A firm that rents automation to injection moulders needs a three-axis servo take-out robot, also sold as a sprue picker, for presses of 600 to 3,000 t. It stands on the fixed platen, reaches down into the open mould, takes the moulding, turns it from facing the mould to facing down (90°) and sets it down beside the press.

Units run three shifts in oil mist and dust. Crews new to them set them up, and sometimes run them into their end stops. A crane moves each one to another press several times a year.

On a stop or a mains failure the arm must not drop; on a stop the gripper must keep its part. A controller fault must never tell the press that the mould area is free.

Interfaces:
- Platen: eight M16 threads, 180 mm apart along it and 240 mm across, centred 140 mm behind its face.
- Grippers: four M8 screws at 80 x 50 mm.
- Press signals: Euromap 67.
- Supply: single-phase 220 V, 20 A; air at 0.49 MPa, 0.8 at most.

| Need | Target |
|---|---|
| Volume | 120 a year |
| Payload with gripper | 25 kg, centred up to 100 mm before the tool face |
| Vertical stroke, speed | at least 1,500 mm, 2.2 m/s |
| Stroke along the platen, speed | at least 2,500 mm, 1.1 m/s |
| Stroke away from the platen, speed | at least 1,000 mm, 1.1 m/s |
| Tool centre, lowest | at least 1,300 mm below the mounting face |
| Tool face, furthest | at least 1,700 mm before the platen's face |
| Overhang when drawn back, no gripper | at most 800 mm before the platen's face |
| Room behind the platen's face | at most 2,500 mm |
| Height above the mounting face | at most 2,600 mm |
| Length along the platen | at most 4,800 mm |
| Mass | at most 1,000 kg |
| Repeatability at the tool | 0.3 mm |

## Design

## What the mould asks of the structure

Three cases size the robot:
- The arm stands furthest out, with 25 kg centred 100 mm before the tool face.
- The carriage stands at the far end of its travel, well beyond the foot.
- An axis runs into its end stop.

The foot is only 600 mm long, so everything beyond it hangs from the pedestal.

## Reaching over the mould, then getting out of the way

| Choice | Alternative, at the brief's limits | Why it loses |
|---|---|---|
| Whole crosswise beam slides as a ram | Fixed beam, arm runs along it | The tool stands 350 mm before the beam's end, so the beam would always stand out 1,700 - 350 = 1,350 mm; 800 is allowed |
| Two-stage arm | Single arm | Down, it must still fill the head's guides, whose top is at 1,047. Up, it needs 1,047 + 1,500 + 85 for stop, buffer and run-out = 2,632 mm; 2,600 is allowed |
| Rack and pinion along the platen | Ball screw, 32 mm diameter and lead | At 3.1 m it whirls near 800 rpm; 1.1 m/s needs 2,060 |
| Rack and pinion in the wrist | Same cylinder on a crank | With 50 mm of travel it gives 62 N m at the ends of the swing; 67 is needed |

The ram pays for this with a tail that reaches 2,188 mm behind the platen's face, which the brief allows.

A rack lifts the first stage by 850 mm. A steel-cord belt runs round a pulley at each end of that stage. Its back run is clamped to the head and its front run to the second stage, which so travels twice as far, 1,700 mm, without a second motor.

## A beam that must not twist

With the ram out, arm and payload (88 kg estimated) hang about 1.9 m from the beam's middle, and ram and head (92 kg) about 0.9 m: 2.5 kN m of torsion. The carriage's middle can stand 1,136 mm beyond the pedestal. A 200 x 200 x 12 tube then twists by 2.5e6 x 1,136 / (80,000 x 80e6) = 0.00044 rad, which lowers the tool, 2 m out, by 0.9 mm. An H-section of that height is over 100 times softer in torsion.

The ram is a 120 x 150 aluminium box with 8 mm walls and a 12 mm floor. Arm and payload bend it by 863 N x 1.8 m = 1.6 kN m, and ram and head add about 0.8: 13 MPa, or 17 while the lift accelerates. Trebled at a screw hole that is 51 MPa, below 6063-T6's fatigue strength of 69, so strength is not the issue.

The pedestal is a welded box, 550 mm deep at the neck. The static tipping moment is about 13 kN m, or 7 MPa there.

## Force on each axis

The tool is held to 6 m/s². The masses are estimates. The lift carries the first stage once and the second stage with payload twice: (33 + 2 x 55) x 9.81 = 1,400 N. Its inertia counts as 33 + 4 x 55 = 253 kg, at half the tool's acceleration.

| Axis | Needed | Rated | Peak |
|---|---|---|---|
| Traverse | 259 kg x 6 = 1,554 N | 1,728 N | 5,184 N |
| Crosswise | 180 kg x 6 = 1,080 N | 1,152 N | 3,456 N |
| Lift | 1,400 + 253 x 3 = 2,160 N | 2,280 N | 5,184 N |
| Wrist | 25 x (9.81 + 6) x 0.167 = 66 N m, and 1 for tool plate and levers | 79 N m at 0.49 MPa | 129 N m at 0.8 MPa |

On the motor axes, friction and the rotors' inertia come out of the peak; the wrist has 12 N m left for friction. All three motors drive the same 7:1 gearbox and 28-tooth, module 2 pinion. At 3,000 rpm that gives 1.26 m/s, and 2.5 m/s at the tool on the lift. The peak of 145 N m stays just under the gearbox's 150.

Each pinion slides onto its keyed shaft and is bonded, because pressing it on would load the gearbox's bearings. The key alone takes the peak: 145,000 / (12.5 x 3 x 24) = 161 MPa, where C45 yields at 340.

In the wrist an 80 mm cylinder pushes a round rack past a 32-tooth pinion. A quarter turn takes 50.3 mm of the 55 mm stroke, and two stop screws end the swing before the piston meets a cap.

## Stopping, and not dropping

The working strokes of the level axes end 80 mm before the buffers. A dog trips the switch 3 mm past the stroke and the drive brakes at peak torque. That takes an estimated 64 to 67 mm of the 77 mm left, still to be tested. On the way down, a check dog meets the lift's switch 130 mm before the buffer, so a lift that is too fast is caught early.

The loaded arm asks 1,400 x 0.028 / 7 = 5.6 N m of the lift motor. Its spring-applied brake holds 16.

The relay for "mould area free" is fed by two area switches alone, arm up or carriage outside the press. The controller cannot energise it. The grip valve is detented, and a stop does not vent the air.

## Pieces for 120 robots a year

This volume suits cut, bent, welded and machined pieces better than castings.

| Pieces | Material | Process and what it asks of the shape |
|---|---|---|
| Pedestal | S235, sides 12, skins 6 | Laser-cut, rolled, welded; flat or singly curved plates |
| Traverse beam, pads, datum bar | S235 | Sawn, welded, stress relieved, straightened to 0.3 mm; raised pads give 0.5 mm to grind |
| Carriage | S235, 24 mm | Laser-cut, ground, milled |
| Ram, both stages | 6063-T6 | Extruded, sawn, drilled; rail and rack seats milled on ram and first stage |
| Head, stand, wrist bodies | 6061-T6 | Milled from plate or block |
| Lower stop of the lift | S355 | Laser-cut, counterbored |
| Pinions | 42CrMo4 | Turned, hobbed, teeth hardened |
| Wrist rack | 42CrMo4 at 30 HRC | Turned, toothed, ground |
| Cabinet shell and door, covers, tray | DC01 | Laser-cut, bent or rolled |

Rails, ball blocks, racks, motors, gearboxes, belt, pulleys, cylinder, valves, buffers and all electrics but the relay board are bought. Block wipers, sealed bearings and a filter mat on the cabinet door's vents face the mist and dust.

## Lines that follow four motions

Three energy chains serve traverse, ram and lift; a short fourth leads hoses to the gripper's manifold. The valves sit on the second stage, so a single air hose runs the whole way. Power and encoder cables are separate.

## Building, servicing and moving it

1. Weld the pedestal. Weld, straighten and grind the beam, and bolt it to the pedestal through its keels.
2. Fit rails and rack, slide on the carriage, then fit the end stops.
3. Slide in the ram, bolt on the head, then fit first stage, belt and second stage with wrist.
4. Hang the cabinet on the beam's end and wire it.

Four jack screws on top tension the belt. The unscrewed door hangs on two studs. For the crane, two M16 eyebolt seats straddle the estimated centre of mass, and two M10 bolts lock carriage and ram.

## Check against the brief

| Target | Verdict |
|---|---|
| 120 a year | processes suit ten a month; machine hours to be worked out; not costed |
| Payload 25 kg | drives and wrist torque: met by calculation at 6 m/s², with at most 42% of peak thrust and 67 of 79 N m; guides and screwed joints: to be tested |
| Vertical 1,500 mm, 2.2 m/s | met: 1,700 mm; 2.5 m/s by calculation |
| Along the platen 2,500 mm, 1.1 m/s | met: 2,810 mm, 1.26 m/s |
| Away from the platen 1,000 mm, 1.1 m/s | met: 1,170 mm, 1.26 m/s |
| Lowest tool centre 1,300 mm | met: 1,493 mm |
| Furthest tool face 1,700 mm | met: 1,879 mm |
| Drawn back 800 mm | met: 710 mm |
| Behind the face 2,500 mm | met: 2,188 mm, on the buffer |
| Height 2,600 mm | met: 2,286 mm, on the buffer |
| Length 4,800 mm | met: 4,322 mm with door handle |
| Mass 1,000 kg | to be tested: 900 kg estimated |
| Repeatability | to be tested |
| Quarter turn; platen, gripper and press interfaces | met: 90° between stop screws; eight 18 mm holes at 180 x 240 mm, centred 140 mm behind the face; four M8 at 80 x 50 mm; Euromap 67 socket |
| 220 V, 20 A | to be tested: 4.4 kVA against 4.5 kW of motors, so the controller must keep lift and level axes from full power at once, which it doesn't yet and which may lengthen the cycle |
| Air at 0.49 MPa | wrist met by calculation: 79 N m against 67 |
| Arm held on stop or mains failure | met by calculation while the belt holds: brake 16 N m, load 5.6 |
| Part kept on a stop | met: grip valve detented, ejectors keep air and 24 V |
| Controller cannot free the mould area | met: only the area switches feed the relay |
| Mist, dust, three shifts, crane moves | to be tested; first the cabinet's wall grille needs a filter, and the life of guides, racks and belt a calculation |
| Runs into the end stops | missed at full speed without braking: 206 J against 128 on the traverse, 143 J against 128 on the ram, 201 J against 8 on the rising lift; otherwise to be tested |

Weak spots:
- Nothing catches the second stage if the belt breaks. Before release it needs a second belt that can carry the loaded stage alone, and a switch that stops the robot when either breaks.
- At top speed the lift has about 1,520 N for a 1,400 N load, so it barely accelerates there; at the 2.2 m/s asked it has 1,740 N.
- An unbraked traverse brings 0.5 x 259 x 1.26² = 206 J, plus its rotor's energy, to a buffer good for an estimated 128 J again and again, and the ram brings 0.5 x 180 x 1.26² = 143 J to its own. Going up, the lift brings 0.5 x 253 x 1.26² = 201 J to a 20 x 20 mm buffer, good for about 128 x (20 / 50)³ = 8 J. Going down, it brings 201 + 1,400 x 0.025 = 236 J, plus rotor and thrust, to one rated 300 J. Before release all three axes need buffers rated for the full hit, rotor and motor thrust included, and stops that bear their force. The model still lacks these buffers and stops, as well as the second belt and its switch.
- The centre of mass lies beyond the foot, so the robot stays on the crane until it is bolted down, and hangs on it again before it is unbolted.

design.py (build123d, millimetres) builds the pieces and their assembly, and ends with product, the parts list, where each made piece names the folder of its shop programs. Its other words: bodies: what moves as one, the first standing still; joins: how the copies of a body hold; joints: a tree, each at 0 in the pose drawn; stops: copies that meet at the end of a range; couples: gears, screws, belts and cables; cables: drawn only; order: each copy with the way it comes from, and how far; show: about six seconds of the product at work; stands: false if it is held, hung or bolted down; mounted: what a wall, door or bench holds; edge: stands at a table's edge; carries: the load of its use; yearly: how many are made in a year; spec: the ratings, loads, sizes and flows of such a product; drives: what moves each axis; tools: tool points with their payload; unit: two parts of one bought reducer or screw; tolerances: datums, sizes and fits that matter, by piece. Part 1 of 5:

FILE: design.py
"""Three-axis servo take-out robot for injection presses: traverse beam, sliding ram, telescopic arm, geared air wrist."""

import math
from contextlib import contextmanager
from functools import cache
from typing import NamedTuple

from build123d import *


WAYS = {"+x": (1, 0, 0), "-x": (-1, 0, 0), "+y": (0, 1, 0), "-y": (0, -1, 0), "+z": (0, 0, 1), "-z": (0, 0, -1)}
AT = {}  # the place of every copy, by piece


def frame(origin, x="+x", z="+z"):
    return Plane(origin, x_dir=WAYS[x], z_dir=WAYS[z]).location


def spots(way, level, points):
    """Places on the face that looks that way; points give the other two coordinates, in the order x, y, z."""
    axis = "xyz".index(way[1])
    return [frame((*p[:axis], level, *p[axis:]), "+y" if axis == 0 else "+x", way) for p in points]


def grid(us, vs):
    return [(u, v) for u in us for v in vs]


def pair(half, middle=0):
    return middle - half, middle + half


def square(side, u=0, v=0):
    return grid(pair(side / 2, u), pair(side / 2, v))


def row(length, pitch):
    """Hole places at a pitch, centred on a length."""
    count = math.ceil(length / pitch - 0.4)
    return [length / 2 + (k - (count - 1) / 2) * pitch for k in range(count)]


class Screws(NamedTuple):
    """A screw pattern. Its places lie where the thread begins, in the coordinates of its owner; the heads stand one grip above."""
    owner: str
    places: list
    m: int
    grip: float
    length: int
    kind: str = "Cap screw"
    copies: slice = slice(None)

    def in_product(self):
        return [at * place for at in AT[self.owner][self.copies] for place in self.places]

    def seen_by(self, piece):
        return [AT[piece][0].inverse() * place for place in self.in_product()] if piece else self.places

    def of(self, first, last):
        return self._replace(copies=slice(first - 1, last))


# ---------------------------------------------------------------- standard parts
PITCH = {3: 0.5, 4: 0.7, 5: 0.8, 6: 1, 8: 1.25, 10: 1.5, 12: 1.75}
FINE = 1.5  # pitch of the M12 ports, the M16 sockets and the M16 piston rod
CLEARANCE = {3: 3.4, 4: 4.5, 5: 5.5, 6: 6.6, 8: 9, 10: 11, 12: 13.5}
COUNTERBORE = {3: 6.5, 4: 8.2, 5: 9.5, 6: 11, 8: 14, 10: 17.5}
CAP_HEAD = {3: (5.5, 2.5), 4: (7, 3), 5: (8.5, 4), 6: (10, 5), 8: (13, 6), 10: (16, 8), 12: (18, 10)}  # head, key
BUTTON_HEAD = {4: (7.6, 2.2, 2.5), 5: (9.5, 2.75, 3), 8: (14, 4.4, 5)}  # head, height, key
NUT = {5: (8, 4.7), 6: (10, 5.2), 10: (16, 8.4), 16: (24, 8)}  # across flats, height
BEARING = {6002: (15, 20.4, 32, 9), 6005: (25, 32, 47, 12)}  # bore, inner ring, outside, width
RAIL = {30: (28, 26, 80), 25: (23, 22, 60), 20: (20, 17.5, 60)}  # ISO 12090 profile rails: width, height, hole pitch
BLOCK = {  # width, height, length, holes along and across, rail size, type; long blocks carry the ram's overhang
    "Traverse block": (60, 45, 120, 60, 40, 30, "HA"), "Guide block": (48, 40, 105, 50, 35, 25, "HA"),
    "Saddle block": (48, 40, 84, 35, 35, 25, "CA"), "Lift block": (44, 30, 78, 36, 32, 20, "CA"),
}
SEAT_SHOULDER = 3  # the profiles of ram and arm come with their rail seats milled, against shoulders of this height
BUFFER = {"Large buffer": (50, 50, 10), "Small buffer": (20, 20, 6), "Drop buffer": (50, 50, 10)}  # diameter, length, stud
STUD, LEAD_IN, EDGE, STANDOFF_D = 10, 0.5, 0.3, 4.2
SPIGOT_PLAY, PLUNGER_PLAY, END_FLOAT, PRESS_FIT, BUSH_FIT = 0.04, 0.06, 0.2, 0.04, 0.09
KEY, KEY_H, KEY_FLOOR, KEYWAY_TOP, LONG_KEY, SHORT_KEY = 8, 7, 8.5, 15.8, 32, 20  # DIN 6885 on a 25 mm shaft
MODULE, BACKLASH, PRESSURE_ANGLE = 2, 0.1, 20
TOOTH = math.pi * MODULE
RACK_W, RACK_BACK, RACK_HOLE, RACK_PITCH = 24, 22, 14, 125
RACK_SET, RACK_SHOULDER = 1, 4  # a rack lies against a milled shoulder, so far proud of the wall and so high
RACKS = {"Traverse rack": 490, "Crosswise rack": 340, "Lift rack": 160}  # teeth

TRAVERSE, CROSSWISE, LIFT, FLIP = (-120, 2850), (-900, 430), (-860, 10), 90  # from buffer to buffer
RUN_OUT, LIFT_RUN_OUT, TRIP = 80, 10, 3  # the working strokes end so far before the buffers, and a dog trips the axis's switch just past each end
LIFT_CHECK = 130  # on the way down a check dog meets the lift's switch so far before the buffer, which leaves room to brake from full speed

# ---------------------------------------------------------------- traverse beam
BEAM, BEAM_WALL, BEAM_R, BEAM_END, BEAM_TOP = 200, 12, 20, 3810, 750
FLANGE_T, FLANGE_H, FLANGE_HOLES = 12, 270, grid(range(-75, 76, 50), pair(120))
PAD_T, PAD_STOCK, FRONT_PAD, REAR_PAD = 8, 0.5, (-85, -50), (5, 85)  # welded flats carry rails and rack; no mill takes the beam, so it is straightened and they are ground
PAD_SEAT, DATUM_T = PAD_T - PAD_STOCK, 4  # the rack and the rear rail lie against a datum bar, and the front rail is set from the carriage
RAIL_Z = BEAM_TOP + PAD_SEAT
EYE, EYE_PITCH, EYE_XS, EYE_Y = 16, 2, (850, 1550), -22  # seats for two DIN 580 M16 eyebolts, either side of the centre of mass
TRANSIT, TRANSIT_HOLE, TRANSIT_X, TRANSIT_Z, TRANSIT_CROSSWISE = 10, 11.5, 780, 992, 255  # two M10 bolts lock carriage and ram for the crane, where the robot hangs level
BEAM_Z = BEAM_TOP - BEAM / 2
BEAM_LOW = BEAM_Z - BEAM / 2
KEEL_X, KEEL_L, KEEL_W, KEEL_H = 374, 1744, 30, 50
LONG_RAIL_X, LONG_RAIL_L, LONG_RAIL_Y = 65, 3600, 65
STOP_T, STOP_W, STOP_H, STOP_BUFFER_Z = 15, 90, 87, 62
STOP_POCKET, STOP_POCKET_W, STOP_POCKET_R = 15, 70, 5.5  # the buffer has room to bulge between two ribs
STOP_FOOT_L, STOP_FOOT_W, STOP_FOOT_H, STOP_SCREW_YS = 30, 68, 28, (-20, 0, 20)  # the foot lies under the buffer, and the carriage's blocks pass on either side of it
CAP_X, CAP_T, CAP_HALF, CAP_TOP, CAP_LOW, CAP_LAP = 3816, 2, 101, 256, 78, 76
CAP_R = BEAM / 2 + CAP_T
HANGER_XS, HANGER_T, HANGER_W, HANGER_HEAD = (2178, 3444), 12, 16, 50
TRAY_X, TRAY_L, TRAY_Y, TRAY_W, TRAY_Z, TRAY_H, TRAY_T, TRAY_TAPER, TRAY_TIP = 1950, 1570, 218, 136, 410, 30, 2.5, 90, 14
DUCT_X, DUCT_L, DUCT_Z, DUCT_W, DUCT_H, DUCT_BACK, DUCT_T = 150, 1500, 570, 52, 45, 110, 2
DOG_W, DOG_L, DOG_T, SENSOR_L, SENSOR_W, SENSOR_GAP = 30, 80, 6, 36, 18, 4
OVERTRAVEL_W = 110  # the dogs of the two level axes cover their switch until the buffer is pressed home
ZONE_X, ZONE_L, ZONE_Z, ZONE_FLANGE, ZONE_LIP = 1800, 1780, 695, 35, 70  # the rail that tells that the arm is outside the press

# ---------------------------------------------------------------- pedestal, about the middle of its foot
FOOT_X, FOOT_L, FOOT_W, FOOT_T, FOOT_R = 548, 600, 280, 15, 15
FOOT_HOLE, FOOT_HOLES = 18, grid((-270, -90, 90, 270), pair(120))  # M16 into the platen adapter
SIDE_T, SKIN_T, DECK_T, RIB_T, PEDESTAL_H = 12, 6, 20, 10, 550
INSIDE = BEAM / 2 - SIDE_T
NECK, KNEE_Z, BACK_TOP = 275, 120, -186
THROAT_Z, THROAT_R, NOSE, NOSE_Z = 180, 50, 1590, 432
DECK_TOP = BEAM_LOW - KEEL_H
DECK_LOW = DECK_TOP - DECK_T
DECK_X = -188
DECK_L = NOSE - SKIN_T - DECK_X
NECK_RIB_XS, HAUNCH_RIB_X, HAUNCH_RIB_H, RIB_HOLE = (-60, 250), 850, 175, 80

# ---------------------------------------------------------------- cabinet, about the middle of its wall
CABINET_AT = Pos(0, 155, 633)
CAB_D, CAB_W, CAB_H, CAB_R, CAB_T, CAB_SEAM = 356, 600, 444, 45, 2, 0.5
WALL_T, RIM_T, RIM_W, GASKET_T, GASKET_GAP = 6, 5, 20, 3, 2  # the door seats on the shell's edge and squeezes the foam by a third
VENT_L, VENT_W, VENTS = 90, 5, grid((-170, -60), range(-150, -50, 14))
BUTTON_X, BUTTON_Z, LAMP_Z, BUTTON_THREAD = -55, 24, 72, 16
FRONT_X, FRONT_H = (-344, -16), 330
GRILLE, GRILLE_L, GRILLE_H, GRILLE_T = (-170, 194), 150, 34, 10
HANG_STUDS, HANG_HOLE, HANG_HEAD, HANG_NECK, HANG_L = grid(pair(150), ((CAB_H - RIM_W) / 2 - CAB_T,)), 10, 9, 5, 16  # the unscrewed door drops behind their heads
HANDLE_Z, HANDLE_L, HANDLE_H, HANDLE_D = 90, 120, 40, 12
MAIN_SWITCH, MAIN_SWITCH_W, MAIN_SWITCH_D, MAIN_KNOB = (-288, -90), 60, 55, 36
FILTER, FILTER_L, FILTER_H, FILTER_T = (-115, -101), 230, 130, 8
SOCKETS = grid((20, 65, 110, 155), (-115,))  # pendant, conveyor, air pressure switch, guard gate
INLET, INLET_D, INLET_BACK, EARTHS, EARTH_T, EARTH_L = (-25, -115), 21, 14, [(-65, -165), (130, -165)], 2, 14
PRESS_SOCKET, PRESS_SOCKET_L, PRESS_SOCKET_H = (130, 70), 150, 34  # behind the beam, with 200 free for the hood
RESISTOR, RESISTOR_W, RESISTOR_L, RESISTOR_T = (250, -40), 60, 265, 30  # outside, in free air
WIRE_WAY, WIRE_WAY_W, WIRE_WAY_H = (-112, -27), 70, 90
ENTRY, ENTRY_W, ENTRY_H = (-29, -27), 38, 70
LINES = {"traverse power": 10, "traverse encoder": 7, "crosswise power": 10, "crosswise encoder": 7, "lift power": 10, "lift encoder": 7, "signals": 8, "air": 10}
ENTRY_HOLES = grid(pair(10), (-24, -8, 8, 24))
PILLAR_L, PANEL_T, PANEL_Y, PANEL_H, PANEL_R = 50, 4, (-250, 273), 394, 22
PANEL_X = -WALL_T - PILLAR_L - PANEL_T
PILLARS = [(-237, -88), (-15, 182), (-15, -183), (260, -18)]
DEVICES = {  # width, height, depth, places on the panel
    "Servo drive": (70, 170, 180, grid((55, 140, 225), (92,))),
    "Controller": (180, 130, 60, [(-135, 117)]),
    "Safety relay": (45, 90, 110, [(-195, -27)]),
    "Breaker": (36, 80, 70, [(-205, -141)]),
    "Mains filter": (60, 80, 45, [(-140, -141)]),
    "Contactor": (45, 80, 85, [(-70, -141)]),
    "Power supply": (50, 120, 110, [(40, -120)]),
    "Terminal block": (70, 50, 45, grid((120, 205), (-155,))),  # mains, signals
}
LUG_L, LUG_T = 12, 3
BOARD, BOARD_L, BOARD_W, BOARD_T, BOARD_HOLES, STANDOFF = (162, -63), 170, 90, 1.6, grid((-80, 0, 80), pair(40)), 10
FAN, FAN_SIZE, FAN_T, FAN_SLOTS = (-288, 92), 92, 25, range(-30, 31, 10)

# ---------------------------------------------------------------- drives, about the gearbox's flange face
PINION_TEETH, PINION_HUB, SHOULDER, TEETH_FROM, TEETH_TO, PINION_RECESS = 28, 48, -28, -42, -68, 37
PINION_R = PINION_TEETH * MODULE / 2
SHAFT, SHAFT_END, SHAFT_COLLAR, KEY_Z, RATIO = 25, -63.5, 35, -46, 7
BOND_PLAY = 0.03  # the pinion's F7 bore slides onto the gearbox's shaft by hand, which spares its bearings and seal
PINION_BORE = SHAFT + BOND_PLAY
GEAR_NECK, GEAR_NECK_L = 62, 26  # it carries the outer taper roller bearing close to the pinion
GEAR_FLANGE, GEAR_FLANGE_T, GEAR_PILOT, GEAR_CIRCLE, GEAR_BODY, ADAPTER_Z, GEAR_L = 90, 10, 80, 100, 84, 84, 120
MOTOR_FRAME, MOTOR_PILOT, MOTOR_CIRCLE, MOTOR_SHAFT, MOTOR_SHAFT_L = 130, 110, 145, 22, 55  # servo flange 130
MOTOR = {"Traverse": 220, "Crosswise": 150, "Lift": 225}  # lengths
MOTOR_FLANGE_T, ENCODER_D, ENCODER_L, POWER_BACK, PLUG_THREAD, PLUG_SEAT = 12, 84, 28, 76, 23, 6

# ---------------------------------------------------------------- carriage
CARRIAGE_X, CARRIAGE_L, CARRIAGE_W, CARRIAGE_T = 504, 600, 340, 24  # ground on both faces from 25 plate
CARRIAGE_Z = RAIL_Z + BLOCK["Traverse block"][1]
CARRIAGE_TOP = CARRIAGE_Z + CARRIAGE_T
LONG_BLOCK_XS, TRAVERSE_DRIVE, HOME_X = (255, 450, 645), (353, -18), 550
STAND_Y, STAND_W, STAND_H, STAND_BORE, STAND_PILOT = -32, 110, 120, 66, 6
RELIEF_X, RELIEF_H, WINDOW_W, WINDOW_H, WINDOW_Z, WINDOW_R = -22, 82, 72, 48, 34, 10
BUMPER_L, BUMPER_W, BUMPER_H = 60, 28, 26
BUMPER_FACE, BUMPER_NECK, BUMPER_R, BUMPER_OUT = 52, 18, 8.5, 30  # the block hooks over the carriage's edge, and holds its buffer further out and lower, clear of guide blocks and rails
BRACKET_T, TOW_X, TOW_L, TOW_FOOT = 4, 665, 80, 50
GALLOWS_X, GALLOWS_Y, GALLOWS_W, GALLOWS_L, GALLOWS_T, GALLOWS_REACH, GALLOWS_LIP = 504, 110, 60, 266, 25, 126, 44
JUNCTION_Z, JUNCTION_W, JUNCTION_H, JUNCTION_D, GLAND_L = 900, 56, 80, 34, 12
GLANDS = spots("-x", -JUNCTION_W / 2 - GLAND_L, grid((-27, -9, 9, 27), (18,))) + spots("+y", JUNCTION_H / 2 + GLAND_L, [(-18, 18), (18, 9), (18, 25)])

# ---------------------------------------------------------------- ram, about its lower front edge, and head, about the back of its plate
RAM_X, RAM_Y, RAM_L, RAM_W, RAM_H = 590, -850, 2290, 120, 150
RAM_WALL, RAM_FLOOR, LEDGE = 8, 12, 18
RAM_Z = CARRIAGE_TOP + BLOCK["Guide block"][1]
RAM_TOP = RAM_Z + RAM_H
RAM_RAIL_X, RAM_RAIL_Y, RAM_RAIL_L, RAM_BLOCK_Y = 40, -716, 2080, 130
RAM_STOP_L, RAM_STOP_W, RAM_STOP_H, RAM_STOP_HOLES = 60, 45, 57, grid(pair(10), pair(18))  # it reaches down past the middle of its buffer
RAM_RIB, CLIP_X, CLIP_YS, CLIP_W, CLIP_H = 5, 16, (-410, -510), 24, 13  # clips keep the arm's hose and cable clear of the crosswise drive
CROSS_RACK_X = RAM_X + RAM_W / 2 + RACK_SET + RACK_BACK
TAIL_HALF, TAIL = 60.5, [(-38, 152), (72, 152, 22), (178, 92, 50), (178, 6, 50), (3, 6)]
HEAD_Z, HEAD_W, HEAD_T, HEAD_H, HEAD_POCKET, HEAD_POCKET_R = 960, 150, 35, 400, 20, 12
CHEEK_T, CHEEK_LIP = 25, 10
CHEEK = [(-54, 200), (30, 198, 4), (40, 185, 10), (62, 183, 4), (62, 48, 10), (122, 48, 6), (122, -76, 6), (81, -120, 10), (81, -172, 6), (52, -180, 10), (42, -197, 4), (-54, -200)]
RAM_BOLTS = grid((20, 100), (-59, -18, 23))
NUT_PLATE_Y, NUT_PLATE_Z, NUT_PLATE_T = (5, 115), (-73, 37), 12
DOWEL, DOWEL_L, DOWEL_DEPTH, DOWELS = 12, 32, 14, grid((60,), (-55, 19))  # they hold the nut plates in the ram and set the arm plumb
DOWEL_SLOT = 16  # a cheek takes its lower dowel in a reamed hole and its upper one in an upright slot
LIFT_SWITCH_Z, LIFT_LANES, SWITCH_ARM_Y, SWITCH_ARM_H, SWITCH_ARM_T = 45, (-19, -52), (-130, -8), 40, 20  # lanes of the end dogs and the arm-up dog
LIFT_DRIVE, LIFT_RAIL_X, LIFT_BLOCK_ZS = (-8 - RACK_SET, 135), 52, (-145, 48)
PERCH_T, PERCH_BUFFER = 20, (-10, -52)
PERCH = [(-48, 0, 3), (-48, -35, 3), (-37, -35, 5), (-37, -78, 10), (14, -78, 10), (14, -58, 5), (32, -58, 3), (32, 0, 3)]

# ---------------------------------------------------------------- first stage, about the lower edge of its back
ONE_Y, ONE_Z, ONE_L, ONE_W, ONE_D = RAM_Y - HEAD_T - BLOCK["Lift block"][1], 700, 1410, 140, 85
ONE_WALL, ONE_WEB, CHANNEL, LEDGE_Y, FLANK = 6, 10, 42, -22, -34
LIFT_RAIL_L, LIFT_RAIL_Z, END_T = 1240, 45, 10
LIFT_SEAT_X = LIFT_RAIL_X + RAIL[20][0] / 2
BAR_HALF, BAR_D, BAR_H = LIFT_SEAT_X - 0.3, 60, 25
DOWN_STOP_T, DOWN_STOP_H, DOWN_STOP_LEG = 25, 25, 95  # a steel yoke on both rail seats
BELT_X, BELT_Y, BELT_W, BELT_T = -21, -80, 40, 2.4
PULLEY_TEETH, PULLEY_D, PULLEY_W, PULLEY_RIM = 24, 59.7, 46, 66
BELT_OUT = PULLEY_D / 2 + BELT_T
BELT_TOOTH = 3.4
BELT_ROOM = math.floor(PULLEY_D / 2 - BELT_TOOTH - 3)  # what lies between the two runs keeps 3 clear of the teeth
FORK_W, FORK_H, FORK_Y, FORK_AXLE, FORK_STUDS = 80, 60, (-28, 70), 40, grid(pair(30), pair(20))
AXLE_SPACER_BORE, AXLE_SPACER_D, AXLE_SPACER_L = 15.5, 20, (FORK_W - PULLEY_W - END_FLOAT) / 2
HOOD_L, HOOD_H, HOOD_GAP, HOOD_AXLE, JACK_L = 84, 70, 25, 50, 160
HOOD_Z = ONE_L + END_T + HOOD_GAP + HOOD_H
PULLEY_ZS = (-END_T - FORK_AXLE, HOOD_Z - HOOD_AXLE)
CLAMP_W, CLAMP_T, CLAMP_L, JOINT_L, BELT_PITCH = 64, 10, 66, 102, 8  # the joint clamp holds six teeth of each end of the belt
CLAMP_HOLES, JOINT_HOLES = (grid(pair(26.5), pair(length / 2 - 13)) for length in (CLAMP_L, JOINT_L))
ANCHOR_Z, ANCHOR_X, ANCHOR_HEAD, ACCESS = 115, (-7, 32), 11.5, 11
SADDLE_W, SADDLE_L, SADDLE_T, SADDLE_BLOCK_ZS = 64, 380, 12, (65, 330)

# ---------------------------------------------------------------- second stage, about the lower edge of its back
TWO_X, TWO_Y, TWO_Z = RAM_X + 26, ONE_Y - ONE_D - SADDLE_T - BLOCK["Saddle block"][1], 590
TWO_L, TWO_W, TWO_D, TWO_RAIL_Z, TWO_RAIL_L = 1430, 80, 65, 95, 1270
TWO_WALL, TWO_BACK, PLUG_L, PLUG_LID, SLIP = 5, 12, 66, 4, 0.1
TWO_MID = (TWO_WALL - TWO_D - TWO_BACK) / 2
CARRIER_T, CARRIER_LOW, CARRIER_CLAMP = ONE_Y + BELT_Y - BELT_OUT - TWO_Y, -60, 35  # the clamp stays under the upper end plate while the top buffer is pressed home
GROMMET_HOLE, GROMMET_ZS, BOOT_GROMMET_Z = 25, (30, 1070), 95
VALVE_ZS, VALVE_W, VALVE_H, VALVE_T = (153, 200, 247), 46, 46, 25
STATIONS = [z - VALVE_ZS[1] for z in VALVE_ZS]  # flip, grip, vacuum
VALVE_PORTS = {  # thread, pitch, diameter, length and places of what is screwed into the terminal's back
    "Hose fitting": (7, 1, 10, 16, [(6 * (-1) ** k, 11 * k - 57) for k in range(6)]),  # two each for flip, grip and vacuum
    "Inlet fitting": (12, FINE, 17, 22, [(0, 16)]),
    "Valve plug": (12, 1, 15, 30, grid((0,), (36, 55))),  # to the wrist's sensors, from the cabinet
}
PORT_PLAY, VALVE_THREAD, HAND_HOLE, HAND_HOLE_ZS = 1.5, 6, 30, (-40, 0, 40)  # the boot shelf covers the holes through which the hoses are plugged
BOX_Y, BOX_Z, BOX_W, BOX_H, BOX_SHORT, BOX_FLANGE, BOX_LIP, BOX_T = -60, 1365, 136, 272, 212, 57, 22, 2
SLOT_L, SLOT_W, SLOTS = 72, 5, grid((68,), range(-62, -155, -23))
SEAT_X, SEAT_Z, SEAT_H = (25, 115), -197, 20
BOOT_Z, BOOT_X, BOOT_Y, BOOT_L, BOOT_LEAN, BOOT_TOP, BOOT_TIP, BOOT_FOLDS = 132, -66, -55, 255, 36, 64, 30, 14
SHELF_T, SHELF_H, SHELF_W = 4, 142, 54

# ---------------------------------------------------------------- energy chains: width, height, link pitch, bend radius, anchored run, free run
CHAIN = {"Traverse chain": (115, 60, 80, 125, 220, 2220 - TOW_X), "Crosswise chain": (56, 28, 40, 88, 1200, 600), "Lift chain": (56, 28, 36, 178, 905, 188), "Wrist chain": (46, 28, 24, 43, 124, 1)}
CHAIN_X, CROSS_CHAIN_Y, CHAIN_SIDE, CHAIN_BAR, CHAIN_PLAY = 2010, -300, 6, 4, 0.5
LIFT_CHAIN_X, LIFT_CHAIN_Z, CHAIN_BOW = 707, 1033, {"Lift chain": 65}
LIFT_CHAIN_BACKED = 300  # the post backs the chain on the outside of its bend only: as the arm goes down, the chain rolls off it, free down to its anchored link
CHAIN_FOOT = {"Lift chain": 1}  # its anchored link is screwed on at the inside of the bend, and is open at the back for hose and cable
POST_Y, POST_H, POST_X, POST_FOOT, POST_FLANGE, POST_WINDOW = -753, 306, (-28, 40), (-110, 62), 30, (40, 32, 36)
POST_FOOT_T, WELD_LAND = 10, 6
GUARD_Z, GUARD_H, GUARD_T, GUARD_W = 50, 150, 4, 90  # a cheek beside the chain's bend, which it leaves open to the front
GUARD_TAB_Z, GUARD_RELIEF = (-27, -5), 20  # the tab for the anchored link

# ---------------------------------------------------------------- wrist, about its pivot
WRIST_Y, PIVOT_Z = -1090, 207
CYLINDER, CYLINDER_L, CYLINDER_CAP, CYLINDER_BORE, CYLINDER_BOLTS, CYLINDER_PILOT = 94, 183, 38, 80, 72, 45  # ISO 15552, 80 x 55
CYLINDER_R, STROKE, STROKE_SPARE = 10, 55, 2.5  # the stop screws end the swing before the piston meets a cap
ROD, ROD_THREAD, ROD_THREAD_L, ROD_OUT, PISTON_Z, PISTON_T = 25, 16, 32, 46 + STROKE - STROKE_SPARE, 50, 32
ROD_SET = 3  # thread left behind the lock nut
ADAPTER_W, ADAPTER_T, SPIGOT_W, SPIGOT_H = 98, 20, 32, 50
SPIGOT_HOLES = grid(pair(8), (14, 36))  # four screws draw the spigot against the tube's back
CYLINDER_Z = TWO_Z - ADAPTER_T - CYLINDER_L
WRIST_TEETH, WRIST_FACE, WRIST_HUB, WRIST_HUB_L, PLUNGER, PLUNGER_LOW, PLUNGER_GAPS = 32, 20, 44, 44, 25, -57, range(-9, 4)
WRIST_R = WRIST_TEETH * MODULE / 2
OFFSET = WRIST_R + PLUNGER / 2 - MODULE
PLUNGER_TOP = CYLINDER_Z - ROD_OUT - ROD_SET - NUT[ROD_THREAD][1] - PIVOT_Z
HOUSING_W, HOUSING_R, HOUSING_TOP, HOUSING_HEEL, GEAR_ROOM, GEAR_FLOOR, SHAFT_HOLE = 90, 47, 76, 30, 72, -13, 41
BUSH_D, BUSH_Z, LOWER_BUSH_L, UPPER_BUSH_L, BUSH_RING = 30, -39, 70, 35, 8  # the lower bush is open to the pinion and backs the rack behind the mesh
RACK_CAP_L, RACK_CAP_T, CAP_POCKET = 24, 1, (36, 14, 14)  # a cup shuts the bore; the flipped tool plate has a pocket for it
FLIP_STOP, FLIP_STOP_L, FLIP_STOP_YS, EAR_X, EAR_LAND = 10, 80, (-42, 24), 77, 12  # a screw for each end of the swing; the front one meets the lever's tip, to spare the bearing
NECK_H, NECK_FOOT, NECK_Y = CYLINDER_Z - PIVOT_Z - HOUSING_TOP, 15, pair(63)
COVER_T, COVER_SPIGOT, SPACER_D, SPACER_L, LEVER_SPACER_L = 8, 16, 31, 7, 14
SEAT_X0 = WRIST_HUB_L / 2 + SPACER_L
SEAT_X1 = SEAT_X0 + BEARING[6005][3]
LEVER_X, LEVER_T, LEVER_R = SEAT_X1 + LEVER_SPACER_L, 20, 30
FLIP_STOPS = grid((LEVER_X + LEVER_T / 2,), FLIP_STOP_YS)
SHAFT_HALF, WASHER_D, WASHER_T = LEVER_X + LEVER_T - 0.5, 36, 4
KEYWAYS = [(-SHAFT_HALF - KEY, KEY / 2 - LEVER_X), pair(LONG_KEY / 2), (LEVER_X - KEY / 2, SHAFT_HALF + KEY)]
TOOL_BACK, TOOL_W, TOOL_H, TOOL_T = 50, 150, 78, 17
TOOL_HOLES, TOOL_DOWELS, TOOL_DOWEL = grid(pair(40), pair(25)), [(-25, 0), (25, 12)], 6  # four M8, and two dowels that take the gripper one way only
MANIFOLD, MANIFOLD_L, MANIFOLD_Y, MANIFOLD_TOP, PORT, PORT_DEPTH, PORTS = 50, 144, -940, 407, 12, 8, square(26)
VACUUM_PORTS, VACUUM_THREAD = grid(pair(13), (-28,)), 5
TOOL_SOCKET_Z, TOOL_SOCKET_W, TOOL_SOCKET_H, TOOL_SOCKET_D = -100, 44, 50, 24
OUTRIGGER_W, OUTRIGGER_H, OUTRIGGER_T, OUTRIGGER_R, OUTRIGGER_END, WRIST_CHAIN_Z = 80, 102, 6, 8, 30, -78
OUTRIGGER_L = MANIFOLD_Y - WRIST_Y - CYLINDER / 2
THROTTLES, G38, G38_PITCH = grid((14,), (CYLINDER_CAP / 2, CYLINDER_L - CYLINDER_CAP / 2)), 16.662, 1.337  # a G3/8 port in each cap

# ---------------------------------------------------------------- where the copies stand
FOOT_AT, BEAM_AT, CAP_AT = Pos(FOOT_X, 0, 0), Pos(0, 0, BEAM_Z), Pos(CAP_X, 0, BEAM_Z)
RAM_AT, TAIL_AT, HEAD_AT = Pos(RAM_X, RAM_Y, RAM_Z), Pos(RAM_X, RAM_Y + RAM_L, RAM_Z), Pos(RAM_X, RAM_Y, HEAD_Z)
ONE_AT, TWO_AT = Pos(RAM_X, ONE_Y, ONE_Z), Pos(TWO_X, TWO_Y, TWO_Z)
BELT_AT, BOX_AT = ONE_AT * Pos(BELT_X, BELT_Y, 0), TWO_AT * Pos(TWO_W / 2, BOX_Y, BOX_Z)
CYLINDER_AT, PIVOT_AT, MANIFOLD_AT = Pos(TWO_X, WRIST_Y, CYLINDER_Z), Pos(TWO_X, WRIST_Y - OFFSET, PIVOT_Z), Pos(TWO_X, MANIFOLD_Y, MANIFOLD_TOP)
SPINDLE_AT = PIVOT_AT * frame((0, 0, 0), "-y", "+x")
SPINDLE_ENDS = [SPINDLE_AT * Rot(180, 0, 0), SPINDLE_AT]
AXLES = [BELT_AT * frame((0, 0, z), "+y", "+x") for z in PULLEY_ZS]
AXLE_ENDS = [axle * Rot(turn, 0, 0) for axle in AXLES for turn in (180, 0)]
DRIVE_AT = {
    "Traverse": Pos(*TRAVERSE_DRIVE, CARRIAGE_TOP),
    "Crosswise": Pos(CROSS_RACK_X + PINION_R, STAND_Y, CARRIAGE_TOP + STAND_H),
    "Lift": HEAD_AT * frame((LIFT_DRIVE[0], -HEAD_POCKET, LIFT_DRIVE[1]), "-x", "+y"),
}
LARGE_BUFFER, SMALL_BUFFER, DROP_BUFFER = (size[1] for size in BUFFER.values())
RAM_STOP_Y = CARRIAGE_W / 2 + BUMPER_OUT + LARGE_BUFFER + RAM_STOP_L / 2
TOW_Z = TRAY_Z + TRAY_T + CHAIN["Traverse chain"][1] + 2 * CHAIN["Traverse chain"][3] + CHAIN_PLAY
GALLOWS_H = RAM_TOP + CHAIN["Crosswise chain"][1] + 2 * CHAIN["Crosswise chain"][3] + CHAIN_PLAY - CARRIAGE_TOP
JACKS = [BELT_AT * Pos(x, y, 0) for x, y in FORK_STUDS]
VALVE_AT, TOW_Y = TWO_AT * frame((TWO_W / 2, TWO_MID, VALVE_ZS[1]), "+y", "+x"), TRAY_Y - CHAIN["Traverse chain"][0] / 2
GALLOWS_MID, LIFT_SWITCH_X = GALLOWS_Y + GALLOWS_W / 2, -ONE_W / 2 - DOG_T - SENSOR_GAP - SENSOR_W


def trips(travel, run_out, dog):
    """The two places of an axis at which its switch would face the middle of an end dog."""
    return [end + side * (dog / 2 + TRIP - run_out) for end, side in zip(travel, (-1, 1))]


LIFT_DOGS = [*grid(LIFT_LANES[:1], trips(LIFT, LIFT_RUN_OUT, DOG_L)), (LIFT_LANES[1], -DOG_L / 4), (LIFT_LANES[0], LIFT[0] + LIFT_CHECK - DOG_L / 2)]  # two end dogs, arm-up dog, check dog

AT.update({name: [FOOT_AT] for name in ("Foot", "Pedestal back", "Pedestal belly")})
AT.update({name: [CABINET_AT] for name in ("Cabinet shell", "Cabinet wall", "Front panel")})
AT.update({name: [CABINET_AT * Pos(-CAB_D, 0, 0)] for name in ("Door rim", "Door gasket", "Door")})
AT.update({name: [CABINET_AT * frame((PANEL_X, y, z), "-y", "-x") for y, z in size[3]] for name, size in DEVICES.items()})
AT.update({name: [HEAD_AT] for name in ("Head plate", "Right cheek", "Left cheek", "Switch arm")})
AT.update({name: [Pos(LONG_RAIL_X, 0, RAIL_Z)] for name in ("Front pad", "Rear pad", "Datum bar")})
AT.update({name: [VALVE_AT * at for at in spots("-z", 0, size[-1])] for name, size in VALVE_PORTS.items()})
AT.update({f"{axis} {part}": [at * Pos(0, 0, GEAR_L)] for axis, at in DRIVE_AT.items() for part in ("motor", "rotor")})
AT.update({f"Gearbox {part}": list(DRIVE_AT.values()) for part in ("case", "input", "output")})
AT.update({f"Pulley bearing {ring}": [end * Pos(0, 0, PULLEY_W / 2 - BEARING[6002][3]) for end in AXLE_ENDS] for ring in ("inner", "outer")})
AT.update({f"Wrist bearing {ring}": [end * Pos(0, 0, SEAT_X0) for end in SPINDLE_ENDS] for ring in ("inner", "outer")})
AT.update({
    "Pedestal side": [FOOT_AT * Pos(0, INSIDE, 0)],
    "Pedestal front": [FOOT_AT * Pos(0, -BEAM / 2, 0)],
    "Deck": [FOOT_AT * Pos(DECK_X, 0, DECK_LOW)],
    "Neck rib": [FOOT_AT * frame((x, 0, (FOOT_T + DECK_LOW) / 2), "+y", "+x") for x in NECK_RIB_XS],
    "Haunch rib": [FOOT_AT * frame((HAUNCH_RIB_X, 0, DECK_LOW - HAUNCH_RIB_H / 2), "+y", "+x")],
    "Beam": [BEAM_AT],
    "Beam flange": [BEAM_AT],
    "Keel": [Pos(KEEL_X, y, BEAM_LOW - KEEL_H / 2) for y in pair(INSIDE - KEEL_W / 2)],
    "Hanger": [Pos(x, 0, TRAY_Z) for x in HANGER_XS],
    "Tray": [Pos(TRAY_X, TRAY_Y, TRAY_Z)],
    "Cable duct": [Pos(DUCT_X, BEAM / 2, DUCT_Z)],
    "Traverse rail": [Pos(LONG_RAIL_X, y, RAIL_Z) for y in pair(LONG_RAIL_Y)],
    "Traverse block": [Pos(x, y, RAIL_Z) for x, y in grid(LONG_BLOCK_XS, pair(LONG_RAIL_Y))],
    "Traverse rack": [frame((TRAVERSE_DRIVE[0] + 463 * TOOTH, TRAVERSE_DRIVE[1] + PINION_R, RAIL_Z), "-x")],
    "Crosswise rack": [frame((CROSS_RACK_X, STAND_Y + 231 * TOOTH, RAM_Z + RAM_FLOOR), "-y")],
    "Lift rack": [frame((RAM_X + LIFT_DRIVE[0] + PINION_R, ONE_Y + LEDGE_Y, HEAD_Z + LIFT_DRIVE[1] + 146 * TOOTH), "-z", "+y")],
    "End stop": [frame((CARRIAGE_X + end + side * (CARRIAGE_L / 2 + LARGE_BUFFER), 0, BEAM_TOP), way) for end, side, way in zip(TRAVERSE, (-1, 1), ("-x", "+x"))],
    "Cap band": [CAP_AT],
    "Cap side": [CAP_AT * Pos(0, y, 0) for y in (CAP_HALF, -CAP_HALF - CAP_T)],
    "Overtravel dog": [*(frame((HOME_X + at, BEAM / 2, CARRIAGE_Z - SENSOR_W - SENSOR_GAP - DOG_L / 2), "-x", "+y") for at in trips(TRAVERSE, RUN_OUT, OVERTRAVEL_W)),
                       *(frame((RAM_X - RAM_W / 2, GALLOWS_MID - at, RAM_Z + RAM_H / 2), "-y", "-x") for at in trips(CROSSWISE, RUN_OUT, OVERTRAVEL_W))],
    "Switch dog": [frame((RAM_X - ONE_W / 2, ONE_Y + y, HEAD_Z + LIFT_SWITCH_Z - at), "-y", "-x") for y, at in LIFT_DOGS],
    "Home switch": [frame((HOME_X, BEAM / 2 + DOG_T, CARRIAGE_Z), "-y", "-z"),
                    frame((GALLOWS_X, GALLOWS_MID, HEAD_Z), "-y", "+x"),
                    HEAD_AT * frame((LIFT_SWITCH_X, ONE_Y - RAM_Y + LIFT_LANES[0], LIFT_SWITCH_Z), "-z", "+x")],
    "Area switch": [frame((TOW_X + TOW_L / 2, TOW_Y, ZONE_Z + ZONE_LIP - SENSOR_W / 2), "+x", "-y"),
                    HEAD_AT * frame((LIFT_SWITCH_X, ONE_Y - RAM_Y + LIFT_LANES[1], LIFT_SWITCH_Z), "-z", "+x")],
    "Zone rail": [Pos(ZONE_X, BEAM / 2, ZONE_Z)],
    "Air unit": [frame((FOOT_X, BEAM / 2, 380), "-x", "+y")],
    "Pillar": [CABINET_AT * at for at in spots("-x", -WALL_T, PILLARS)],
    "Panel": [CABINET_AT * Pos(PANEL_X, 0, 0)],
    "Relay board": [CABINET_AT * frame((PANEL_X + PANEL_T - STANDOFF, *BOARD), "-y", "-x")],
    "Fan": [CABINET_AT * frame((FAN[0], CAB_W / 2 - CAB_T, FAN[1]), "+x", "+y")],
    "Stop button": [CABINET_AT * frame((BUTTON_X, -CAB_W / 2 - CAB_T, BUTTON_Z), "+x", "-y")],
    "Power lamp": [CABINET_AT * frame((BUTTON_X, -CAB_W / 2 - CAB_T, LAMP_Z), "+x", "-y")],
    "Round socket": [CABINET_AT * at for at in spots("+x", 0, SOCKETS)],
    "Mains inlet": [CABINET_AT * frame((0, *INLET), "+y", "+x")],
    "Earth lug": [CABINET_AT * frame((x, *place), "+z", way) for x, place, way in zip((-WALL_T, -CAB_D), EARTHS, ("-x", "+x"))],
    "Filter mat": [CABINET_AT * frame((-CAB_D, *FILTER), "+y", "+x")],
    "Press socket": [CABINET_AT * frame((0, *PRESS_SOCKET), "+y", "+x")],
    "Cable entry": [CABINET_AT * frame((0, *ENTRY), "+y", "+x")],
    "Wall grille": [CABINET_AT * frame((0, *GRILLE), "+y", "+x")],
    "Braking resistor": [CABINET_AT * frame((0, *RESISTOR), "+y", "+x")],
    "Main switch": [CABINET_AT * frame((MAIN_SWITCH[0], CAB_W / 2 - CAB_T, MAIN_SWITCH[1]), "+x", "+y")],
    "Hanging stud": [CABINET_AT * at for at in spots("-x", GASKET_GAP - CAB_D, HANG_STUDS)],
    "Door handle": [CABINET_AT * frame((-CAB_D - CAB_T, 0, HANDLE_Z), "+y", "-x")],
    "Carriage": [Pos(CARRIAGE_X, 0, CARRIAGE_Z)],
    "Stand": [DRIVE_AT["Crosswise"] * Pos(0, 0, -STAND_H)],
    "Buffer block": [frame((RAM_X, y, CARRIAGE_TOP), way) for y, way in zip(pair(CARRIAGE_W / 2), ("+y", "-y"))],
    "Tow arm": [Pos(TOW_X, TOW_Y, CARRIAGE_Z)],
    "Gallows post": [Pos(GALLOWS_X, GALLOWS_Y, CARRIAGE_TOP)],
    "Junction box": [frame((GALLOWS_X - GALLOWS_T, GALLOWS_MID, JUNCTION_Z), "-y", "-x")],
    "Chain gallows": [Pos(GALLOWS_X, GALLOWS_Y, CARRIAGE_TOP)],
    "Pinion": list(DRIVE_AT.values()),
    "Long key": [*(at * Pos(KEY_FLOOR, 0, KEY_Z) for at in DRIVE_AT.values()), SPINDLE_AT * Pos(KEY_FLOOR, 0, 0)],
    "Ram": [RAM_AT],
    "Ram rail": [frame((x, RAM_RAIL_Y, RAM_Z), "+y", "-z") for x in pair(RAM_RAIL_X, RAM_X)],
    "Guide block": [frame((x, y, RAM_Z), "+y", "-z") for x, y in grid(pair(RAM_RAIL_X, RAM_X), pair(RAM_BLOCK_Y))],
    "Saddle block": [frame((TWO_X, TWO_Y, ONE_Z + z), "+z", "+y") for z in SADDLE_BLOCK_ZS],
    "Cable clip": [Pos(RAM_X + CLIP_X, y, RAM_TOP) for y in CLIP_YS],
    "Dowel": [HEAD_AT * at for way, x in zip(("-x", "+x"), pair(RAM_W / 2)) for at in spots(way, x, DOWELS)],
    "Ram stop": [Pos(RAM_X, -RAM_STOP_Y - CROSSWISE[1], RAM_Z), Pos(RAM_X, RAM_STOP_Y - CROSSWISE[0], RAM_Z)],
    "Tail band": [TAIL_AT],
    "Tail side": [TAIL_AT * Pos(x, 0, 0) for x in (TAIL_HALF, -TAIL_HALF - CAP_T)],
    "Nut plate": [HEAD_AT * Pos(x, 0, 0) for x in pair(RAM_W / 2 - RAM_WALL - NUT_PLATE_T / 2)],
    "Lift block": [frame((x, ONE_Y, HEAD_Z + z), "+z", "+y") for x, z in grid(pair(LIFT_RAIL_X, RAM_X), LIFT_BLOCK_ZS)],
    "Buffer perch": [HEAD_AT * Pos(0, 0, HEAD_H / 2)],
    "Belt anchor": [BELT_AT * Pos(0, BELT_OUT, ANCHOR_Z)],
    "Joint clamp": [BELT_AT * frame((0, BELT_OUT, ANCHOR_Z), "+x", "-y")],

    "Belt clamp": [BELT_AT * frame((0, -BELT_OUT, TWO_Z + TWO_L + CARRIER_CLAMP - ONE_Z), "+x", "+y")],
    "Post foot": [Pos(LIFT_CHAIN_X, POST_Y, RAM_TOP)],
    "Chain post": [Pos(LIFT_CHAIN_X, POST_Y, RAM_TOP)],
    "Chain guard": [Pos(LIFT_CHAIN_X, POST_Y, RAM_TOP + GUARD_Z)],
    "Traverse chain": [frame((CHAIN_X, TRAY_Y, TRAY_Z + TRAY_T + CHAIN["Traverse chain"][1] / 2), "+x", "-y")],
    "Crosswise chain": [frame((RAM_X, CROSS_CHAIN_Y, RAM_TOP + CHAIN["Crosswise chain"][1] / 2), "+y", "+x")],
    "Lift chain": [frame((LIFT_CHAIN_X, POST_Y - CHAIN["Lift chain"][1] / 2, LIFT_CHAIN_Z), "+z", "+x")],
    "Wrist chain": [MANIFOLD_AT * frame((0, OUTRIGGER_T - OUTRIGGER_L + CHAIN["Wrist chain"][1] / 2, WRIST_CHAIN_Z), "+z", "-x")],
    "First stage": [ONE_AT],
    "Lift rail": [ONE_AT * frame((x, 0, LIFT_RAIL_Z), "+z", "+y") for x in pair(LIFT_RAIL_X)],
    "Lower end plate": [ONE_AT * Pos(0, 0, -END_T)],
    "Upper end plate": [ONE_AT * Pos(0, 0, ONE_L)],
    "Stop bar": [Pos(RAM_X, ONE_Y, HEAD_Z - HEAD_H / 2 - SMALL_BUFFER - LIFT[1] - BAR_H / 2)],
    "Down stop": [Pos(RAM_X, ONE_Y, HEAD_Z + HEAD_H / 2 + PERCH_T + DROP_BUFFER - LIFT[0])],
    "Saddle": [ONE_AT * Pos(0, -ONE_D, 0)],
    "Pulley fork": [BELT_AT * Pos(0, 0, -END_T)],
    "Pulley hood": [BELT_AT * Pos(0, 0, HOOD_Z)],
    "Pulley": AXLES,
    "Axle": AXLES,
    "Axle spacer": [end * Pos(0, 0, PULLEY_W / 2) for end in AXLE_ENDS],
    "Jack screw": [at * Pos(0, 0, ONE_L + JACK_L) for at in JACKS],
    "Nut M6": [at * Pos(0, 0, z) for z in (ONE_L + END_T, HOOD_Z - BRACKET_T - NUT[6][1], HOOD_Z) for at in JACKS],
    "Dome nut": [at * Pos(0, 0, ONE_L + JACK_L - 6) for at in JACKS],
    "Belt": [BELT_AT * Pos(0, 0, sum(PULLEY_ZS) / 2)],
    "Second stage": [TWO_AT],
    "Telescope rail": [TWO_AT * frame((0, 0, TWO_RAIL_Z), "+z", "+y")],
    "Top plug": [TWO_AT * Pos(0, 0, TWO_L)],
    "Belt carrier": [TWO_AT * Pos(0, 0, TWO_L)],
    "Slotted box": [BOX_AT],
    "Chain seat": [BOX_AT * Pos(0, BOX_T, SEAT_Z)],
    "Grommet": [TWO_AT * at for at in spots("+x", TWO_W / 2, grid((TWO_MID,), GROMMET_ZS)) + spots("-x", -TWO_W / 2, [(TWO_MID, BOOT_GROMMET_Z)])],
    "Valve terminal": [VALVE_AT],
    "Silencer": [TWO_AT * at for at in spots("+x", TWO_W / 2 + VALVE_T, grid((TWO_MID,), VALVE_ZS))],
    "Boot shelf": [TWO_AT * Pos(-TWO_W / 2, BOOT_Y, BOOT_Z)],
    "Hose boot": [TWO_AT * Pos(BOOT_X - TWO_W / 2, BOOT_Y, BOOT_Z)],
    "Wrist adapter": [Pos(TWO_X, WRIST_Y, TWO_Z)],
    "Cylinder": [CYLINDER_AT],
    "Piston": [CYLINDER_AT],
    "Reed switch": [CYLINDER_AT * frame((-16, 2 - CYLINDER / 2, z), "+z", "-y") for z in pair(25, CYLINDER_L / 2)],
    "Throttle": [CYLINDER_AT * at for at in spots("-x", -CYLINDER / 2, THROTTLES)],
    "Wrist neck": [CYLINDER_AT * Pos(0, 0, -NECK_H)],
    "Wrist housing": [PIVOT_AT],
    "Upper bush": [PIVOT_AT * Pos(0, OFFSET, BUSH_Z + LOWER_BUSH_L)],
    "Lower bush": [PIVOT_AT * Pos(0, OFFSET, BUSH_Z)],
    "Rack cap": [PIVOT_AT * Pos(0, OFFSET, BUSH_Z)],
    "Stop screw": [PIVOT_AT * Pos(x, y, LEVER_R + FLIP_STOP_L) for x, y in FLIP_STOPS],
    "Stop nut": [PIVOT_AT * Pos(x, y, HOUSING_TOP + NECK_FOOT) for x, y in FLIP_STOPS],
    "Rod nut": [PIVOT_AT * Pos(0, OFFSET, PLUNGER_TOP)],
    "Wrist rack": [PIVOT_AT * Pos(0, OFFSET, 0)],
    "Wrist pinion": [SPINDLE_AT],
    "Wrist shaft": [SPINDLE_AT],
    "Bearing cover": [SPINDLE_AT * Pos(0, 0, HOUSING_W / 2)],
    "Wrist spacer": [end * Pos(0, 0, WRIST_HUB_L / 2) for end in SPINDLE_ENDS],
    "Lever spacer": [end * Pos(0, 0, SEAT_X1) for end in SPINDLE_ENDS],
    "Short key": [end * Pos(KEY_FLOOR, 0, LEVER_X + SHORT_KEY / 2) for end in SPINDLE_ENDS],
    "Wrist lever": [SPINDLE_AT * Pos(0, 0, z) for z in (-LEVER_X - LEVER_T, LEVER_X)],
    "End washer": [*(end * Pos(0, 0, LEVER_X + LEVER_T) for end in SPINDLE_ENDS), *(at * frame((0, 0, TEETH_TO + WASHER_T), "+x", "-z") for at in DRIVE_AT.values())],
    "Tool plate": [PIVOT_AT * frame((0, -TOOL_BACK, 0), "+x", "-y")],
    "Outrigger": [MANIFOLD_AT],
    "Manifold": [MANIFOLD_AT],
    "Tool coupler": [MANIFOLD_AT * at for at in spots("-z", -MANIFOLD_L, PORTS)],
    "Vacuum switch": [MANIFOLD_AT * at for at in spots("-x", -MANIFOLD / 2, VACUUM_PORTS)],
    "Tool socket": [MANIFOLD_AT * frame((-MANIFOLD / 2, 0, TOOL_SOCKET_Z), "-y", "-x")],
})


def motor_sockets(axis):
    """Power and encoder socket."""
    length = MOTOR[axis]
    return [frame((0, MOTOR_FRAME / 2 + PLUG_SEAT, length - POWER_BACK), "+z", "+y"), frame((0, ENCODER_D / 2 + PLUG_SEAT, length - ENCODER_L / 2), "+z", "+y")]


AT.update({
    "Large buffer": [at * frame(seat, "+y", "-x") for name, seat in (("End stop", (0, 0, STOP_BUFFER_Z)), ("Buffer block", (-BUMPER_OUT, 0, 0))) for at in AT[name]],
    "Small buffer": [HEAD_AT * frame((0, -HEAD_T / 2, -HEAD_H / 2), "+x", "-z")],
    "Drop buffer": [AT["Buffer perch"][0] * Pos(*PERCH_BUFFER, PERCH_T)],
    "Standoff": [AT["Relay board"][0] * Pos(x, y, -STANDOFF) for x, y in BOARD_HOLES],
    "Panel nut": [AT[name][0] * Pos(0, 0, -2 * CAB_T - NUT[16][1]) for name in ("Stop button", "Power lamp")],
    "Straight plug": [AT[f"{axis} motor"][0] * at for axis in ("Traverse", "Crosswise") for at in motor_sockets(axis)],
    "Angle plug": [AT["Lift motor"][0] * at for at in motor_sockets("Lift")],
    "Air fitting": [MANIFOLD_AT * at for at in spots("+z", 0, PORTS)],
})

# ---------------------------------------------------------------- screw patterns
KEEL_ROW = grid((390, *range(555, 1956, 200), 2098), (BEAM_LOW - KEEL_H / 2 - BEAM_Z,))
KEEL_SCREWS = Screws("Beam", spots("-y", -INSIDE, KEEL_ROW) + spots("+y", INSIDE, KEEL_ROW), 12, SIDE_T, 35)
RAILS = {"Traverse rail": (30, LONG_RAIL_L), "Ram rail": (25, RAM_RAIL_L), "Lift rail": (20, LIFT_RAIL_L), "Telescope rail": (25, TWO_RAIL_L)}
RAIL_SCREW = {30: (8, 14, 30), 25: (6, 13, 25), 20: (5, 9, 20)}
RAIL_SCREWS = {name: Screws(name, spots("+z", 0, grid(row(length, RAIL[size][2]), (0,))), *RAIL_SCREW[size]) for name, (size, length) in RAILS.items()}
BLOCK_HOLES = {name: spots("+z", high, grid(pair(along / 2), pair(across / 2))) for name, (_, high, _, along, across, *_) in BLOCK.items()}
LONG_BLOCK_SCREWS = Screws("Traverse block", BLOCK_HOLES["Traverse block"], 8, 15.5, 25)
RAM_BLOCK_SCREWS = Screws("Guide block", BLOCK_HOLES["Guide block"], 6, 17.5, 25)
SADDLE_BLOCK_SCREWS = Screws("Saddle block", BLOCK_HOLES["Saddle block"], 6, 5, 12)
LIFT_BLOCK_SCREWS = Screws("Lift block", BLOCK_HOLES["Lift block"], 5, 24.5, 30)
RACK_SCREWS = {name: Screws(name, spots("+z", 0, grid(row(teeth * TOOTH, RACK_PITCH), (-RACK_HOLE,))), 6, 18, 30) for name, teeth in RACKS.items()}
END_STOP_SCREWS = Screws("End stop", spots("+z", 0, grid((-STOP_FOOT_L / 2,), STOP_SCREW_YS)), 10, 18, 30)
CAP_SCREWS = Screws("Cap band", [at for way, z in zip(("-z", "+z"), pair(CAP_R - CAP_T)) for at in spots(way, z, grid((-40,), pair(55)))], 5, CAP_T, 10, "Button screw")
DUCT_SCREWS = Screws("Cable duct", spots("+y", 0, grid(row(DUCT_L, 400), (DUCT_BACK - 15,))), 5, DUCT_T, 10, "Button screw")
DOG_SCREWS = Screws("Switch dog", spots("+z", 0, grid((0,), (-14, -30))), 5, DOG_T, 16, "Button screw")
OVERTRAVEL_SCREWS = DOG_SCREWS._replace(owner="Overtravel dog")
SENSOR_SCREWS = Screws("Home switch", spots("+z", 0, grid((-11, 0), (0,))), 3, 14, 20)
AREA_SCREWS = SENSOR_SCREWS._replace(owner="Area switch")
ZONE_SCREWS = Screws("Zone rail", spots("+y", 0, grid(row(ZONE_L, 400), (12 - ZONE_FLANGE,))), 5, DUCT_T, 10, "Button screw")
SWITCH_ARM_SCREWS = Screws("Switch arm", spots("-x", -RAM_W / 2 - CHEEK_T, grid((-44, -20), (LIFT_SWITCH_Z,))), 5, SWITCH_ARM_T - 6, 20)
CLIP_SCREWS = Screws("Cable clip", [Pos(CLIP_W / 2 + 9, 0)], 5, 2, 10, "Button screw")
AIR_SCREWS = Screws("Air unit", spots("+z", 0, grid(pair(42), (30,))), 6, 4, 12)
CABINET_SCREWS = Screws("Beam flange", spots("-x", 0, FLANGE_HOLES), 10, WALL_T, 20)
DOOR_SCREWS = Screws("Door", spots("-x", GASKET_GAP, grid((-220, 0, 220), pair((CAB_H - RIM_W) / 2 - CAB_T)) + grid(pair((CAB_W - RIM_W) / 2 - CAB_T), (0,))), 5, GASKET_GAP + CAB_T, 10, "Button screw")
PANEL_SCREWS = Screws("Pillar", spots("+z", PILLAR_L, [(0, 0)]), 6, PANEL_T, 12)
DEVICE_SCREWS = {name: Screws(name, spots("+z", 0, grid((0,), pair((size[1] + LUG_L) / 2))), 4, LUG_T, 8, "Button screw") for name, size in DEVICES.items()}
BOARD_SCREWS = Screws("Relay board", spots("+z", 0, BOARD_HOLES), 3, BOARD_T, 8)
FAN_SCREWS = Screws("Fan", spots("+z", 0, square(82.5)), 4, CAB_T, 10, "Button screw")
MAIN_SWITCH_SCREWS = Screws("Main switch", spots("+z", 0, square(48)), 4, CAB_T, 10, "Button screw")
HANDLE_SCREWS = Screws("Door handle", spots("-z", 0, grid(pair(HANDLE_L / 2), (0,))), 5, CAB_T, 10, "Button screw")
GRILLE_SCREWS = Screws("Wall grille", spots("+z", 0, grid(pair(GRILLE_L / 2 - 7), (0,))), 4, 4, 10, "Button screw")
RESISTOR_SCREWS = Screws("Braking resistor", spots("+z", 0, grid((0,), pair((RESISTOR_L + LUG_L) / 2))), 4, LUG_T, 8, "Button screw")
PRESS_SCREWS = Screws("Press socket", spots("+z", 0, grid(pair(PRESS_SOCKET_L / 2 - 7), (0,))), 4, 4, 10, "Button screw")
ENTRY_SCREWS = Screws("Cable entry", spots("+z", 0, grid((0,), pair(ENTRY_H / 2 + 9))), 4, 4, 10, "Button screw")
INLET_SCREWS = Screws("Mains inlet", spots("+z", 0, grid(pair(16), (0,))), 3, 3, 8)
EARTH_SCREWS = Screws("Earth lug", [Pos()], 5, EARTH_T, 8, "Button screw").of(1, 1)
EARTH_BOLTS = Screws("Earth lug", spots("-z", EARTH_T, [(0, 0)]), 5, EARTH_T + CAB_T, 12, "Button screw").of(2, 2)
GEAR_SCREWS = Screws("Gearbox case", spots("+z", 0, square(GEAR_CIRCLE / math.sqrt(2))), 6, GEAR_FLANGE_T, 20)
PINION_SCREWS = Screws("Gearbox output", spots("-z", SHAFT_END, [(0, 0)]), 8, SHAFT_END - TEETH_TO, 16, "Button screw")
MOTOR_SCREWS = {axis: Screws(f"{axis} motor", spots("+z", 0, square(MOTOR_CIRCLE / math.sqrt(2))), 8, MOTOR_FLANGE_T, 25) for axis in MOTOR}
STAND_SCREWS = Screws("Stand", spots("-z", 0, grid((14, 35), pair(45.5))), 8, 15.5, 30)
BUMPER_SCREWS = Screws("Buffer block", spots("+z", 0, grid((30, 49), (0,))), 8, 17, 30)
TOW_SCREWS = Screws("Tow arm", spots("-z", 0, grid(pair(25, TOW_L / 2), (-32,))), 6, BRACKET_T, 12)
GALLOWS_POST_SCREWS = Screws("Gallows post", spots("-z", 0, grid((-GALLOWS_T / 2,), pair(17, GALLOWS_W / 2))), 8, 15.5, 30)
GALLOWS_SCREWS = Screws("Chain gallows", spots("-x", -GALLOWS_T, grid(pair(17, GALLOWS_W / 2), (GALLOWS_H - 26,))), 8, BRACKET_T, 16, "Button screw")
JUNCTION_SCREWS = Screws("Junction box", spots("+z", 0, grid((0,), pair((JUNCTION_H + LUG_L) / 2))), 4, LUG_T, 10, "Button screw")
RAM_STOP_SCREWS = Screws("Ram stop", spots("-z", 0, RAM_STOP_HOLES), 8, 48, 60)
TAIL_SCREWS = Screws("Tail band", spots("+z", RAM_H, grid(pair(35), (-20,))), 5, CAP_T, 10, "Button screw")
CHEEK_BOLTS = Screws("Head plate", [at for way, x in zip(("-x", "+x"), pair(RAM_W / 2 - RAM_WALL)) for at in spots(way, x, RAM_BOLTS)], 10, 22, 35)
CHEEK_SCREWS = Screws("Head plate", [at for way, x in zip(("-x", "+x"), pair(HEAD_W / 2)) for at in spots(way, x, grid((-15,), range(-180, 181, 90)))], 8, CHEEK_LIP, 25)
PERCH_SCREWS = Screws("Buffer perch", spots("+z", 0, grid(pair(27, LIFT_DRIVE[0]), (-12,))), 8, PERCH_T, 35)
ANCHOR_L = BLOCK["Lift block"][1] - BELT_Y - BELT_OUT
ANCHOR_SCREWS = Screws("Belt anchor", spots("+y", ANCHOR_L, grid((sum(ANCHOR_X) / 2,), pair(20))), 8, 26, 40)
CLAMP_SCREWS = Screws("Joint clamp", spots("+z", 0, JOINT_HOLES), 5, CLAMP_T, 20)
CLAMP_BOLTS = Screws("Belt clamp", spots("-z", CLAMP_T, CLAMP_HOLES), 5, CLAMP_T + CARRIER_T, 45)
POST_SCREWS = Screws("Post foot", spots("+z", 0, grid((-98, -76), (12, 50))), 6, POST_FOOT_T - 5, 16)
GUARD_SCREWS = Screws("Chain guard", spots("+x", POST_X[1] - BRACKET_T, grid((-16,), pair(50, GUARD_H / 2))), 4, BRACKET_T, 8, "Button screw")
CHAIN_SCREWS, TOWED_SCREWS = {}, {}
